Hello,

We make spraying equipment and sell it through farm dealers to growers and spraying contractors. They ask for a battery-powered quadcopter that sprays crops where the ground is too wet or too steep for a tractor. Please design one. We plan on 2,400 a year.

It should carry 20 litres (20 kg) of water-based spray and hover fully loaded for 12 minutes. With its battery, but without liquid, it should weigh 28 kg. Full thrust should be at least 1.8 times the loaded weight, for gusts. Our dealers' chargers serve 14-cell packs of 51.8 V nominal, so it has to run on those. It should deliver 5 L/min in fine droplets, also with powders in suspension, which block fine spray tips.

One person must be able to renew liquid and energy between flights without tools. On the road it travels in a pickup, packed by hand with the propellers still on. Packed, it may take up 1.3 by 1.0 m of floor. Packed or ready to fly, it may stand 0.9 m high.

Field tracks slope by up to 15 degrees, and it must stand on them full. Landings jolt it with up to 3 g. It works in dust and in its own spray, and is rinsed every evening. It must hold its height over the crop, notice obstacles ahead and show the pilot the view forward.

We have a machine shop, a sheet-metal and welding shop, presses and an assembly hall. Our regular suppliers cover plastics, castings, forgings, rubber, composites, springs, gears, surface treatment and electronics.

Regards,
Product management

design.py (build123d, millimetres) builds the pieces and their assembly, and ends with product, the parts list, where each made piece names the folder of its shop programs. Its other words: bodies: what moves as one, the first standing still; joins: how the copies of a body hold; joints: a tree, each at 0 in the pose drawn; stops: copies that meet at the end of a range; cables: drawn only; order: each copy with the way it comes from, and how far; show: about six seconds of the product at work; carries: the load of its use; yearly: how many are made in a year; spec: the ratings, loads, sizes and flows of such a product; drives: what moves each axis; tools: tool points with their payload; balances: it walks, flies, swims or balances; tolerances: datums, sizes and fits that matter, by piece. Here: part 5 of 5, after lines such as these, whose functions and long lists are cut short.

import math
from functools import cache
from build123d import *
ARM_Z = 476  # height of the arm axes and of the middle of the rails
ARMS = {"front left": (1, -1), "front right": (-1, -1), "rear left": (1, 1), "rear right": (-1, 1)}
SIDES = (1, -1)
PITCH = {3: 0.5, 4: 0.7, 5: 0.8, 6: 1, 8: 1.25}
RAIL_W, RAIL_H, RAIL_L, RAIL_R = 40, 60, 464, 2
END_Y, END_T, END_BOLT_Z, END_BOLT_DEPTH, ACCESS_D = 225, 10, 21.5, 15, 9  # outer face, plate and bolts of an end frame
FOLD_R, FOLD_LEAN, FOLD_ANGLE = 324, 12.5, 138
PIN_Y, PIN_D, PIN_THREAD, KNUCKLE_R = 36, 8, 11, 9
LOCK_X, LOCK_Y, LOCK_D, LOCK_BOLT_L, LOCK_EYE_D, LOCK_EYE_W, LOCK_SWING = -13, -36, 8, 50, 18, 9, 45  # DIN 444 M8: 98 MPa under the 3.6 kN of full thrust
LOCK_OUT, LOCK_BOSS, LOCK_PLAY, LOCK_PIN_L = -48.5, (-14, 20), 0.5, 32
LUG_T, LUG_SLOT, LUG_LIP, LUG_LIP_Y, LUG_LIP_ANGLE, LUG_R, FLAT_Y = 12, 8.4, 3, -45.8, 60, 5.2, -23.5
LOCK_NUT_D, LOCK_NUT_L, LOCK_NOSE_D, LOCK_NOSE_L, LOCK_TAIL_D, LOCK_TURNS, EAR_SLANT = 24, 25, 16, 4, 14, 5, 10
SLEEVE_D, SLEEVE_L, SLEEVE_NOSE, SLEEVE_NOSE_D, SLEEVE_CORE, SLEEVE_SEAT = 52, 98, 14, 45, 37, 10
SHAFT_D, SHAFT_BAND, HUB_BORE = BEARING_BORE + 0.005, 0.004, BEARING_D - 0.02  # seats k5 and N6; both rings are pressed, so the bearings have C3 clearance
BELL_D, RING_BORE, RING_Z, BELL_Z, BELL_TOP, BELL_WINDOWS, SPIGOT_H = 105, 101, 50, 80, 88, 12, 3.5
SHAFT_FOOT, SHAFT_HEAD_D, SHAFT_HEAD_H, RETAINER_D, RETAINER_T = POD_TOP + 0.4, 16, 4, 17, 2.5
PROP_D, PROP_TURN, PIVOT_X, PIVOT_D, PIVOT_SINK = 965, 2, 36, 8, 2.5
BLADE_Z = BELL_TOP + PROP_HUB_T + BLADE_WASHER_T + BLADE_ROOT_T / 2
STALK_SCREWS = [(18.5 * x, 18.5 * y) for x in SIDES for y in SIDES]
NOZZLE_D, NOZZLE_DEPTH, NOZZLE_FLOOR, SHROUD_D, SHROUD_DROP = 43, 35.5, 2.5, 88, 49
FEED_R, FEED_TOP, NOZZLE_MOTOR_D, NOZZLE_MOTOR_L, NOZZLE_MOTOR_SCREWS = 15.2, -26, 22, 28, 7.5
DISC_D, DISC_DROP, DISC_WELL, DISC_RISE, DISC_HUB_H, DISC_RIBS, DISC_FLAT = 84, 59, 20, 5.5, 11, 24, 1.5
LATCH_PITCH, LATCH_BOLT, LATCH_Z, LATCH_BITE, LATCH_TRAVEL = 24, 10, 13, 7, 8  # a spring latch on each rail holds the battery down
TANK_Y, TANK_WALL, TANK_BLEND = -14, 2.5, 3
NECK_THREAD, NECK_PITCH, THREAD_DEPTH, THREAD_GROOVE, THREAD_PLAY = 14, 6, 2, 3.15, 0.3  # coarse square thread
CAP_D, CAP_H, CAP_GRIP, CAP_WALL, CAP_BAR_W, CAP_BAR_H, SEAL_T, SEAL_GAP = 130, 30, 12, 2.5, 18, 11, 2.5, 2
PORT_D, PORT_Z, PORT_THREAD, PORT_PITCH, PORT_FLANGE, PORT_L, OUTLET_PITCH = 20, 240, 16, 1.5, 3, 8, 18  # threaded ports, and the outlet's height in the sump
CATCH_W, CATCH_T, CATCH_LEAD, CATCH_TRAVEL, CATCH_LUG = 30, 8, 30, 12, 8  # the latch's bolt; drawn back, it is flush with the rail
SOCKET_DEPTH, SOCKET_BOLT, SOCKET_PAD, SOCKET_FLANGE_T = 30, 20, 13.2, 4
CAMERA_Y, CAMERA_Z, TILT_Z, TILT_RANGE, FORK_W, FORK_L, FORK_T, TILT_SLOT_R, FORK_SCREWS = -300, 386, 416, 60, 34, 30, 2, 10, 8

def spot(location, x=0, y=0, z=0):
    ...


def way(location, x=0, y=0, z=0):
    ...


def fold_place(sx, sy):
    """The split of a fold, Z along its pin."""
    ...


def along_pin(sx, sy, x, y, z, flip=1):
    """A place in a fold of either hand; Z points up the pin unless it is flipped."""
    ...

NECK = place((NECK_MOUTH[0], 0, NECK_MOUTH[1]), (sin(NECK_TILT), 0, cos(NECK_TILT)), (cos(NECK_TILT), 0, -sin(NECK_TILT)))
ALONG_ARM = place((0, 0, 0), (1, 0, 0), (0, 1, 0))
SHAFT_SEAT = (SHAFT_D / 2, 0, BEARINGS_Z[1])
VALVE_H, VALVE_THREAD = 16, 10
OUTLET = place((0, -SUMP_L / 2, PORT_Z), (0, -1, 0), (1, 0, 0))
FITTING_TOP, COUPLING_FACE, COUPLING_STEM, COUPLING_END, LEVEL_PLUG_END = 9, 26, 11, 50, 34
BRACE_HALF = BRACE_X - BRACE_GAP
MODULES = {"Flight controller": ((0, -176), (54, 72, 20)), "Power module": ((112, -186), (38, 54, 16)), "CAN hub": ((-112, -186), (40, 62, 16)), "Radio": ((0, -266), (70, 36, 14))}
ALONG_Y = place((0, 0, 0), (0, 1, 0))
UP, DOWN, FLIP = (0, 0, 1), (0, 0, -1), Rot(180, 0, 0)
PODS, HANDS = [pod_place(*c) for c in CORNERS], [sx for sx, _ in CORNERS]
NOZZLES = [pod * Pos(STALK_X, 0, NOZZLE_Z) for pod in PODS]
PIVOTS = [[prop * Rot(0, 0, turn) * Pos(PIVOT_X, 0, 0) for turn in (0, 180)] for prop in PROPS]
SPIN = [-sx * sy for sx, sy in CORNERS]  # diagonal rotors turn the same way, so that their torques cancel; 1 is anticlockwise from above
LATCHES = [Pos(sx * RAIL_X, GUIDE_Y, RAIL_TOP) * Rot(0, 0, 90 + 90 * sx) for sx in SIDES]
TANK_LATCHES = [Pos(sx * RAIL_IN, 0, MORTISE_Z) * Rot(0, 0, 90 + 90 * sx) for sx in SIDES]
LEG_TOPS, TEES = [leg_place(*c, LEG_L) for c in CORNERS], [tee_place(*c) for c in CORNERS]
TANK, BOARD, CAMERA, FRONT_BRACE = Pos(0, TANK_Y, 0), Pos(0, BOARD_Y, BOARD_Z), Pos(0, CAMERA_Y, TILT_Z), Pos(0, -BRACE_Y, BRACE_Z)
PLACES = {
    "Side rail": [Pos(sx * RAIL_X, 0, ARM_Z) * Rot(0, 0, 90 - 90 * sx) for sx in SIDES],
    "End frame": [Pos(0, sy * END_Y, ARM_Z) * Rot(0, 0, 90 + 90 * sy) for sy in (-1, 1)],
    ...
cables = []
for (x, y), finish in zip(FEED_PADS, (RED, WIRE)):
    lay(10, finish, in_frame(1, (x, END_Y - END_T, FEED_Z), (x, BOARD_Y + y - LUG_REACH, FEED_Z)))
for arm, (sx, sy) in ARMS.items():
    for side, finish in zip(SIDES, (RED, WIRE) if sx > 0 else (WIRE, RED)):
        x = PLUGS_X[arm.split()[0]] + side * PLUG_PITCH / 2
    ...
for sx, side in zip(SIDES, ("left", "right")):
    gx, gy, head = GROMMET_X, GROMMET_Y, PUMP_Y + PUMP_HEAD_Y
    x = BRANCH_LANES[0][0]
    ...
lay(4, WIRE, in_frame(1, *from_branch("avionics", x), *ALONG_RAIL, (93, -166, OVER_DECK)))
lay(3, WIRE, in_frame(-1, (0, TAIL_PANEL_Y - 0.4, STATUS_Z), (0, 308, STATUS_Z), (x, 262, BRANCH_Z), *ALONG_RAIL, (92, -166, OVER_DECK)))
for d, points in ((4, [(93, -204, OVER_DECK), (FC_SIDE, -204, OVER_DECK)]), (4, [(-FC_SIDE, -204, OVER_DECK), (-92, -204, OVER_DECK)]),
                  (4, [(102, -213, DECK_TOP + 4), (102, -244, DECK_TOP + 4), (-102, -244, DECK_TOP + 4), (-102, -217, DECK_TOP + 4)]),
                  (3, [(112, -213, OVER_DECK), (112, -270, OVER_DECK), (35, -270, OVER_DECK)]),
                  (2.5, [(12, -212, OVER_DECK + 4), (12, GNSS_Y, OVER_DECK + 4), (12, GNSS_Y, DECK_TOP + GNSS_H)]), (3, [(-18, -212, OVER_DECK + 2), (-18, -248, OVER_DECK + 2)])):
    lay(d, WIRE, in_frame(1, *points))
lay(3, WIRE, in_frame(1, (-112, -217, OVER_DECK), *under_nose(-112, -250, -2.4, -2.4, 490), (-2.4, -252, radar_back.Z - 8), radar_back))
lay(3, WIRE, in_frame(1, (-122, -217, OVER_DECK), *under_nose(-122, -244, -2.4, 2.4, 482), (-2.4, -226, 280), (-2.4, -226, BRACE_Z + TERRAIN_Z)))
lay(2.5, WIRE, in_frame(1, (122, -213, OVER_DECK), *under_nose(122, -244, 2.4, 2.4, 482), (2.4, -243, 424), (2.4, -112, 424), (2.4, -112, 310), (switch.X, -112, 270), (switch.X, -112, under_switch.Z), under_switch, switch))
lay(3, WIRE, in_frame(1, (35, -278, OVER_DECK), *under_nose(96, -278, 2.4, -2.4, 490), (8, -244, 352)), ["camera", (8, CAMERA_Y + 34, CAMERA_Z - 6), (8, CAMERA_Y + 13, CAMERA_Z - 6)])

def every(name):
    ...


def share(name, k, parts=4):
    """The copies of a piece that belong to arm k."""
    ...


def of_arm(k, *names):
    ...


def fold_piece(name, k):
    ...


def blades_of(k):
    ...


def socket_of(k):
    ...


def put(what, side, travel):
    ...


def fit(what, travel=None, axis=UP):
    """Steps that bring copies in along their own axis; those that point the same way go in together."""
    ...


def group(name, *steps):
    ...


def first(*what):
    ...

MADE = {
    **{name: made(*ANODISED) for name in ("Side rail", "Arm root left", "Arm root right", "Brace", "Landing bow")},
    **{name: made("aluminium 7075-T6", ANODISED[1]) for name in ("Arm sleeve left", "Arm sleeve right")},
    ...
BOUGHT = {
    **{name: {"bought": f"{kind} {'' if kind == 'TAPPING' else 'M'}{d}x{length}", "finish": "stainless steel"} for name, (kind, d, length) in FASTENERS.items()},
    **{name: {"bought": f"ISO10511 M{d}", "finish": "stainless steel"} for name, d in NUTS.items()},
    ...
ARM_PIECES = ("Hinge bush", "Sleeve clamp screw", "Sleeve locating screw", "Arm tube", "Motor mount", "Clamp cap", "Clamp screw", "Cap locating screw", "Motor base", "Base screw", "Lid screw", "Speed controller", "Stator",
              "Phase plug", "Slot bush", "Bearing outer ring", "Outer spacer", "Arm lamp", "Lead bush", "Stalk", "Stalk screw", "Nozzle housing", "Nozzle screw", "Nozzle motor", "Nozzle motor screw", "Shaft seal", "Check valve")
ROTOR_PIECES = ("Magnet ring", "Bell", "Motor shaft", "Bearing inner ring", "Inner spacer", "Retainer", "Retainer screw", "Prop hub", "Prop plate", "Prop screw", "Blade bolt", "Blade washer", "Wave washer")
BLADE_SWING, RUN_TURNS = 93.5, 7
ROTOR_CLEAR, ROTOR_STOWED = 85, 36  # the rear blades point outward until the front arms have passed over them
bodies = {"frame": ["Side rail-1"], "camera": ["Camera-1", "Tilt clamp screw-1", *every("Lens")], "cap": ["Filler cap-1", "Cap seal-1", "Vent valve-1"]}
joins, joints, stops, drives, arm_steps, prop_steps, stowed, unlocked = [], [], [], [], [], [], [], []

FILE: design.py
def hinge(name, on, at, **more):
    return dict(name=name, type="hinge", on=on, moves=name, at=at.position, axis=way(at, z=1), **more)


for k, (arm, (sx, sy)) in enumerate(ARMS.items()):
    def one(name):
        return share(name, k)[0] if name in PLACES else fold_piece(name, k)

    pod, fold = PODS[k], fold_place(sx, sy)
    bodies |= {f"{arm} arm": [one("Arm sleeve"), *of_arm(k, *ARM_PIECES)], f"{arm} rotor": of_arm(k, *ROTOR_PIECES), f"{arm} disc": of_arm(k, "Nozzle rotor", "Spray disc", "Disc nut"), f"{arm} lock": [one("Lock bolt")], f"{arm} nut": [one("Lock nut")]}
    bodies |= {f"{arm} blade {n + 1}": [blade] for n, blade in enumerate(blades_of(k))}
    joins += [[one(a), one(b), how] for a, b, how in (
        ("Arm sleeve", "Arm tube", "clamp"), ("Motor mount", "Arm tube", "clamp"), ("Clamp cap", "Arm tube", "clamp"), ("Arm lamp", "Arm tube", "glue"), ("Speed controller", "Motor mount", "glue"),
        ("Stator", "Motor base", "glue"), ("Magnet ring", "Bell", "glue"), ("Motor shaft", "Bell", "press"), ("Lead bush", "Clamp cap", "press"), ("Slot bush", "Motor mount", "press"),
        ("Shaft seal", "Nozzle housing", "press"), ("Lock pin", "Arm root", "press"))]
    joins += [[copy, one(seat), "press"] for name, seat in (("Hinge bush", "Arm sleeve"), ("Root dowel", "Arm root"), ("Bearing outer ring", "Motor base"), ("Bearing inner ring", "Motor shaft")) for copy in share(name, k)]

    # To fold an arm, its blades are laid along it, its nut is backed off and its bolt swung out; the rear arms go first.
    stowed.append({f"{arm} rotor": PROP_TURN + SPIN[k] * (360 * RUN_TURNS + ROTOR_CLEAR * (sy > 0)), f"{arm} blade 1": 90, f"{arm} blade 2": -90, f"{arm} nut": 360 * LOCK_TURNS})
    unlocked.append({f"{arm} lock": LOCK_SWING})
    joints += [
        hinge(f"{arm} arm", "frame", along_pin(sx, sy, 0, PIN_Y, 0, sx), range=[0, FOLD_ANGLE], holds_by=[one("Lock nut"), one("Arm sleeve")]),
        hinge(f"{arm} lock", "frame", along_pin(sx, sy, LOCK_X, LOCK_Y, 0, -sx), range=[0, LOCK_SWING], after={f"{arm} nut": 360 * LOCK_TURNS}, holds_by=[one("Lock nut"), one("Arm sleeve")]),
        dict(hinge(f"{arm} nut", f"{arm} lock", PLACES["Lock nut"][k], range=[0, 360 * LOCK_TURNS]), type="screw", pitch=PITCH[LOCK_D]),
        hinge(f"{arm} rotor", f"{arm} arm", pod * Pos(0, 0, BELL_Z)),
        hinge(f"{arm} disc", f"{arm} arm", NOZZLES[k] * Pos(0, 0, -DISC_DROP)),
        *(hinge(f"{arm} blade {n + 1}", f"{arm} rotor", PIVOTS[k][n] * Pos(0, 0, BLADE_Z), range=[-BLADE_SWING, BLADE_SWING], holds_by=[share("Blade washer", k)[2 * n + 1], blade]) for n, blade in enumerate(blades_of(k)))]
    # holds_by names the lock of the open arm; folded, the arm is held by the jaws of its clip
    stops += [{"joint": f"{arm} arm", "at": 0, "between": [one("Arm sleeve"), one("Arm root")]}, {"joint": f"{arm} arm", "at": FOLD_ANGLE, "between": [one("Arm tube"), one("Stowage clip")]}]
    stops += [{"joint": f"{arm} lock", "at": at, "between": [one("Lock bolt"), one(name)]} for at, name in ((0, "Arm sleeve"), (LOCK_SWING, "Arm root"))]
    stops += [{"joint": f"{arm} nut", "at": at, "between": [one("Lock nut"), one("Arm sleeve")]} for at in (0, 360 * LOCK_TURNS)]
    stops += [{"joint": f"{arm} blade {n + 1}", "at": side * BLADE_SWING, "between": [blade, one("Prop hub")]} for n, blade in enumerate(blades_of(k)) for side in SIDES]
    drives += [{"joint": f"{arm} rotor", "by": [one("Stator"), one("Magnet ring")], "rated": 5.2, "peak": 10, "speed": 4400 * 6},
               {"joint": f"{arm} disc", "by": [one("Nozzle motor"), one("Nozzle rotor")], "rated": 0.045, "peak": 0.09, "speed": 8000 * 6}]

    def screws(name):
        return fit(share(name, k))

    outers, inners, washers = share("Bearing outer ring", k), share("Bearing inner ring", k), share("Blade washer", k)
    outward = way(pod, x=1)
    stalk_screws = [{"put": [copy], "path": [(0, 0, -45), way(pod, *at) * 3]} for copy, at in zip(share("Stalk screw", k), STALK_SCREWS)]
    arm_steps += group(f"{arm} bell", first(one("Bell")), put(one("Motor shaft"), UP, 50), put(one("Magnet ring"), DOWN, 10))
    arm_steps += group(f"{arm} motor", first(one("Motor base")), put([outers[1], inners[1]], DOWN, 40), put(of_arm(k, "Outer spacer", "Inner spacer"), DOWN, 30), put([outers[0], inners[0]], DOWN, 12),
                       put(of_arm(k, "Stator", "Phase plug"), UP, 55), put(f"@{arm} bell", UP, 40), put(one("Retainer"), DOWN, 20), put(one("Retainer screw"), DOWN, 30))
    arm_steps += group(f"{arm} pod", first(one("Motor mount")), put(one("Slot bush"), UP, 35), put(one("Speed controller"), UP, 25), put(f"@{arm} motor", UP, 30), screws("Base screw"), screws("Lid screw"))
    arm_steps += group(f"{arm} lock", first(one("Lock bolt")), put(one("Lock nut"), way(fold, x=1), LOCK_NUT_L + 2))
    arm_steps += group(f"{arm} nozzle", first(one("Nozzle housing")), put(one("Check valve"), UP, 40), put(one("Shaft seal"), UP, 40), put(of_arm(k, "Nozzle motor", "Nozzle rotor"), UP, 68),
                       screws("Nozzle motor screw"), put(one("Spray disc"), DOWN, 20), put(one("Disc nut"), DOWN, 8))
    arm_steps += group(f"{arm} arm", first(one("Arm sleeve")), fit(share("Hinge bush", k), 12), put(one("Arm tube"), outward, SLEEVE_L), screws("Sleeve locating screw"), screws("Sleeve clamp screw"),
                       put(f"@{arm} pod", UP, 25), put(one("Clamp cap"), DOWN, 25), screws("Cap locating screw"), screws("Clamp screw"), put(one("Arm lamp"), outward, 12),
                       put(one("Lead bush"), DOWN, 14), put(one("Stalk"), DOWN, 10), stalk_screws, put(f"@{arm} nozzle", DOWN, 12), screws("Nozzle screw"),
                       [{"put": [f"@{arm} lock"], "path": [way(fold, x=LUG_LIP + 0.5), way(fold, y=-30 * sx)]}])
    arm_steps += put(f"@{arm} arm", way(fold, x=1), 25) + fit([one("Hinge pin")], 58) + fit([one("Hinge nut")], PIN_THREAD + 1) + fit([one("Lock pin")], LOCK_PIN_L + 4)
    prop_steps += put(one("Prop hub"), UP, 8) + put(washers[0::2], UP, 15) + put(blades_of(k), UP, 20) + put(washers[1::2], UP, 5) + put(share("Wave washer", k), UP, 5) + put(one("Prop plate"), UP, 5) + screws("Prop screw") + fit(share("Blade bolt", k), 28)

for k, arm in enumerate(ARMS):
    behind = {**stowed[k + 2], **unlocked[k + 2], f"{list(ARMS)[k + 2]} arm": FOLD_ANGLE} if k < 2 else {}
    next(joint for joint in joints if joint["name"] == f"{arm} arm")["after"] = {**behind, **stowed[k], **unlocked[k]}

for k, side in enumerate(("left", "right")):
    bodies[f"{side} pump"] = [f"Pump rotor-{k + 1}"]
    joints.append(hinge(f"{side} pump", "frame", PLACES["Pump"][k] * ALONG_Y))
    drives.append({"joint": f"{side} pump", "by": [f"Pump-{k + 1}", f"Pump rotor-{k + 1}"], "rated": 0.15, "peak": 0.3, "speed": 3000 * 6})
    bodies[f"{side} latch"] = [f"Latch bolt-{k + 1}"]
    joints.append(dict(name=f"{side} latch", type="slide", on="frame", moves=f"{side} latch", at=spot(LATCHES[k], z=LATCH_Z), axis=way(LATCHES[k], x=-1), range=[0, LATCH_TRAVEL]))
    stops += [{"joint": f"{side} latch", "at": at, "between": [f"Latch bolt-{k + 1}", f"Latch case-{k + 1}"]} for at in (0, LATCH_TRAVEL)]
    bodies[f"{side} tank latch"] = [f"Tank latch bolt-{k + 1}", f"Tank latch knob-{k + 1}"]
    joints.append(dict(name=f"{side} tank latch", type="slide", on="frame", moves=f"{side} tank latch", at=TANK_LATCHES[k].position, axis=way(TANK_LATCHES[k], x=-1), range=[0, CATCH_TRAVEL]))
    stops += [{"joint": f"{side} tank latch", "at": at, "between": [f"Tank latch bolt-{k + 1}", f"Tank latch case-{k + 1}"]} for at in (0, CATCH_TRAVEL)]
joints += [hinge("camera", "frame", CAMERA * ALONG_ARM, range=[0, TILT_RANGE], holds_by=["Camera fork-1", "Camera-1"]),
           dict(hinge("cap", "frame", TANK * NECK, range=[0, 360 * NECK_THREAD / NECK_PITCH]), type="screw", pitch=NECK_PITCH, comes_out=True)]
stops += [{"joint": "camera", "at": at, "between": ["Tilt clamp screw-1", "Camera fork-1"]} for at in (0, TILT_RANGE)]
joins += [[copy, on, how] for name, on, how in (
    ("Tank foot", "Tank-1", "weld"), ("Port boss", "Tank-1", "weld"), ("Hose coupling", "Outlet strainer-1", "snap"), ("Window seal", "End frame-2", "press"), ("Filler neck", "Tank-1", "weld"),
    ("Fill screen", "Filler neck-1", "rests"), ("Vent valve", "Filler cap-1", "snap"), ("Cap seal", "Filler cap-1", "press"),
    ("Nose gasket", "Nose tray-1", "glue"), ("Tail gasket", "Tail tray-1", "glue"), ("Status lamp", "Tail tray-1", "glue"), ("Grommet", "Nose tray-1", "snap"),
    *((name, "Distribution board-1", "solder") for name in ("Arm plug", "Branch plug", "Feed terminal")),
    ("Radar cheek", "Brace-1", "clamp"), ("Lens", "Camera-1", "glue"), *((name, "Deck-1", "glue") for name in (*MODULES, "Satellite receiver"))) for copy in every(name)]

joins += [[copy, f"Landing bow-{k + 1}", "press"] for k in range(2) for name in ("Foot sleeve", "Skid collar") for copy in share(name, k, 2)]
joins += [[copy, f"Side rail-{1 + (sx < 0)}", "glue"] for k, sx in enumerate(HANDS) for copy in share("Window edging", k)] + [[*pair, "press"] for pair in zip(every("Tee elbow"), every("Hose tee"))]
# Tank and battery drop in from above. The tank hangs 250 mm deep between rails and dividers, and the battery stands on its guides; two latches hold each of them down.
joins += [["Tank-1", rail, "rests"] for rail in every("Side rail")] + [["Battery-1", guide, "rests"] for guide in every("Battery guide")]


def bow_steps(side):
    bow, legs = f"Landing bow-{side + 1}", (side, side + 2)

    def of_legs(name):
        return [every(name)[k] for k in legs]

    return group(f"bow {side + 1}", first(bow), *([{"put": share(name, side, 2), "along": bow}] for name in ("Skid collar", "Foot sleeve")),
                 *(put(socket_of(k), way(LEG_TOPS[k], z=1), SOCKET_DEPTH + 5) for k in legs), fit(of_legs("Leg bolt")), fit(of_legs("Leg nut")))


def brace_steps(k, brace):
    """The brace is laid into the inner shells of its tees, and the outer shells close them."""
    out = way(TEES[k], z=1)
    out, order_of_halves = (out, "BA") if out.Z > 0 else (-out, "AB")
    inner, outer = ([f"Tee half {a}-{k + 1}", f"Tee half {b}-{k + 2}"] for a, b in (order_of_halves, order_of_halves[::-1]))
    return put(inner, -out, 20) + put(brace, out, 60) + put(outer, out, 20)


order = sum([
    first(*every("Side rail")), put(every("End frame"), UP, 65), fit("Frame bolt", 55), fit("Window edging", 5),
    *(put([f"Tank latch case-{k + 1}", f"Tank latch bolt-{k + 1}"], way(latch, x=1), RAIL_W) for k, latch in enumerate(TANK_LATCHES)), fit("Rail screw"), fit("Tank latch knob", 15),
    *(group(f"{arm} root", first(fold_piece("Arm root", k)), fit(share("Root dowel", k))) + put(f"@{arm} root", (sx, 0, 0), 10) for k, (arm, (sx, _)) in enumerate(ARMS.items())), fit("Root bolt"),
    put(every("Divider"), UP, 65), fit("Divider screw"), fit("Battery guide", 10), fit("Guide screw", 42), fit("Stowage clip", 10, (1, 0, 0)), fit("Clip screw"),
    *(put([f"Latch case-{k}", f"Latch bolt-{k}"], UP, 20) for k in (1, 2)), fit("Latch screw", 25),
    group("nose tray", first("Nose tray-1"), put(every("Nose gasket"), UP, 12), put(every("Grommet"), UP, 8), put("Pump carrier-1", DOWN, 10), put(every("Rubber mount"), DOWN, 12), fit("Mount nut"),
          put(every("Flow meter"), DOWN, 10), fit("Meter screw"), put("Camera fork-1", DOWN, 10), fit("Fork bolt"), fit("Fork nut", 45), put(["Camera-1", *every("Lens")], DOWN, 32), fit("Tilt bolt"), fit("Tilt nut"), fit("Tilt clamp screw")),
    put("@nose tray", DOWN, 130), fit("Nose tray screw"), put(every("Hose tee"), UP, 100), fit("Bulkhead nut", 26), put(every("Tee elbow"), DOWN, 10),
    *(put([f"Pump-{k}", f"Pump rotor-{k}"], DOWN, 50) for k in (1, 2)), fit("Pump screw"),
    bow_steps(0), bow_steps(1),
    group("front brace", first("Brace-1"), put("Radar cheek-1", (1, 0, 0), BRACE_HALF), put("Radar cheek-2", (-1, 0, 0), BRACE_HALF), fit("Cheek clamp screw"), fit("Obstacle radar", 10), fit("Terrain radar", 10), fit("Radar screw", 30)),
    put("@bow 1", DOWN, 20), put("@bow 2", DOWN, 20), fit("Leg socket screw"), brace_steps(0, "@front brace"), brace_steps(2, "Brace-2"), fit("Tee bolt"), fit("Tee nut"),
    put("Battery socket-1", UP, 50), fit(every("Socket screw")[:2]), put("Tail tray-1", (0, 1, 0), 20), fit("Tail tray screw"), fit(every("Socket screw")[2:]), put(every("Tail gasket"), UP, 12), fit("Status lamp", 10),
    group("board", first("Distribution board-1"), put(every("Arm plug") + every("Branch plug") + every("Feed terminal"), UP, 10)), put("@board", UP, 75), fit("Board screw"), fit("Feed lug", 12), fit("Lug screw"),
    put("Deck-1", UP, 45), fit("Deck screw"), put([f"{name}-1" for name in (*MODULES, "Satellite receiver")], UP, 20),
    arm_steps, put(every("Window seal"), (0, -1, 0), END_T + 4), fit("RTK antenna", 12), [{"put": [copy], "path": [(0, 0, -12), (sx * 150, 0, 0)]} for copy, sx in zip(every("Whip antenna"), SIDES)],
    put("Nose cover-1", UP, 150), put("Tail cover-1", UP, 90), fit("Cover screw", 560),
    group("cap", first("Filler cap-1"), fit("Cap seal", 30, DOWN), fit("Vent valve", 12)),
    group("tank", first("Tank-1"), put(every("Tank foot"), DOWN, 10), fit("Port boss", 12), fit("Outlet strainer", 50), fit("Level switch", 32), fit("Filler neck", 12), fit("Fill screen", 75),
          [dict(*put("@cap", way(NECK, z=1), CAP_H), lead=NECK_PITCH, at=(TANK * NECK).position)]),
    [dict(*put("@tank", UP, 430), aside={copy: way(latch, x=-CATCH_TRAVEL) for name in ("Tank latch bolt", "Tank latch knob") for copy, latch in zip(every(name), TANK_LATCHES)})], fit("Hose coupling", 16), fit("Level plug", 12),
    [dict(*put("Battery-1", UP, 400), aside={copy: way(latch, x=-LATCH_TRAVEL) for copy, latch in zip(every("Latch bolt"), LATCHES)})], put("Battery handle-1", UP, 20), fit("Handle screw", 25), prop_steps], [])


def running(turns):
    """Rotors, discs and pumps, so many turns on from the start."""
    spun = {f"{arm} rotor": spin * 360 * turns for arm, spin in zip(ARMS, SPIN)}
    return spun | {f"{arm} disc": -720 * turns for arm in ARMS} | {f"{side} pump": 360 * turns for side in ("left", "right")}


show = [{"move": running(1) | {"camera": 45}, "seconds": 1}, {"light": True, "move": running(RUN_TURNS - 1), "seconds": 2, "steady": True}, {"move": running(RUN_TURNS) | {"camera": 0}, "seconds": 1},
        {"move": {name: value for each in stowed for name, value in each.items()}, "seconds": 0.8},
        {"move": {name: value for each in unlocked for name, value in each.items()}, "seconds": 0.3},
        *({"move": {f"{end} {side} arm": FOLD_ANGLE for side in ("left", "right")}, "seconds": 1} for end in ("rear", "front")),
        {"move": {f"{arm} rotor": PROP_TURN + spin * (360 * RUN_TURNS + ROTOR_STOWED) for arm, spin in zip(ARMS, SPIN) if "rear" in arm}, "seconds": 0.5}]

product = {
    "name": "Crop-spraying quadcopter, 20 litres",
    "yearly": 2400,
    "pieces": {name: {"folder": name.lower().replace(" ", "_"), **piece} for name, piece in MADE.items()} | BOUGHT,
    "bodies": bodies, "joins": joins, "joints": joints, "stops": stops, "drives": drives, "cables": cables, "order": order, "show": show,
    "balances": True,
    "tolerances": {"Motor shaft": {"datums": [SHAFT_SEAT, ((SHAFT_D + SHAFT_HEAD_D) / 4, 0, BELL_TOP)], "features": [{"at": SHAFT_SEAT, "size": [-SHAFT_BAND, SHAFT_BAND]}]}},
    "tools": [{"on": "Tank-1", "at": (0, TANK_Y, ARM_Z), "payload_kg": 20}],
    "carries": [{"on": ["Tank-1"], "newtons": 200}],
    "spec": {"grams": 28000, "size": [None, None, 770], "volts": 51.8, "watts": 5800, "run_hours": 0.2,
             "loads": [{"on": "Motor base-1", "newtons": 265, "way": UP}],  # full thrust of one rotor
             "flows": [{"of": "water", "bar": 0, "in": spot(TANK * OUTLET, z=-8), "out": spot(TANK * OUTLET, OUTLET_PITCH / 2, 0, COUPLING_END - 2), "bore": 5},
                       *({"of": "water", "bar": 0.3, "in": spot(nozzle, FEED_R, 0, FEED_TOP + VALVE_H - 2), "out": spot(nozzle, FEED_R, 0, 1 - NOZZLE_DEPTH - NOZZLE_FLOOR), "bore": 2} for nozzle in NOZZLES)]},
}
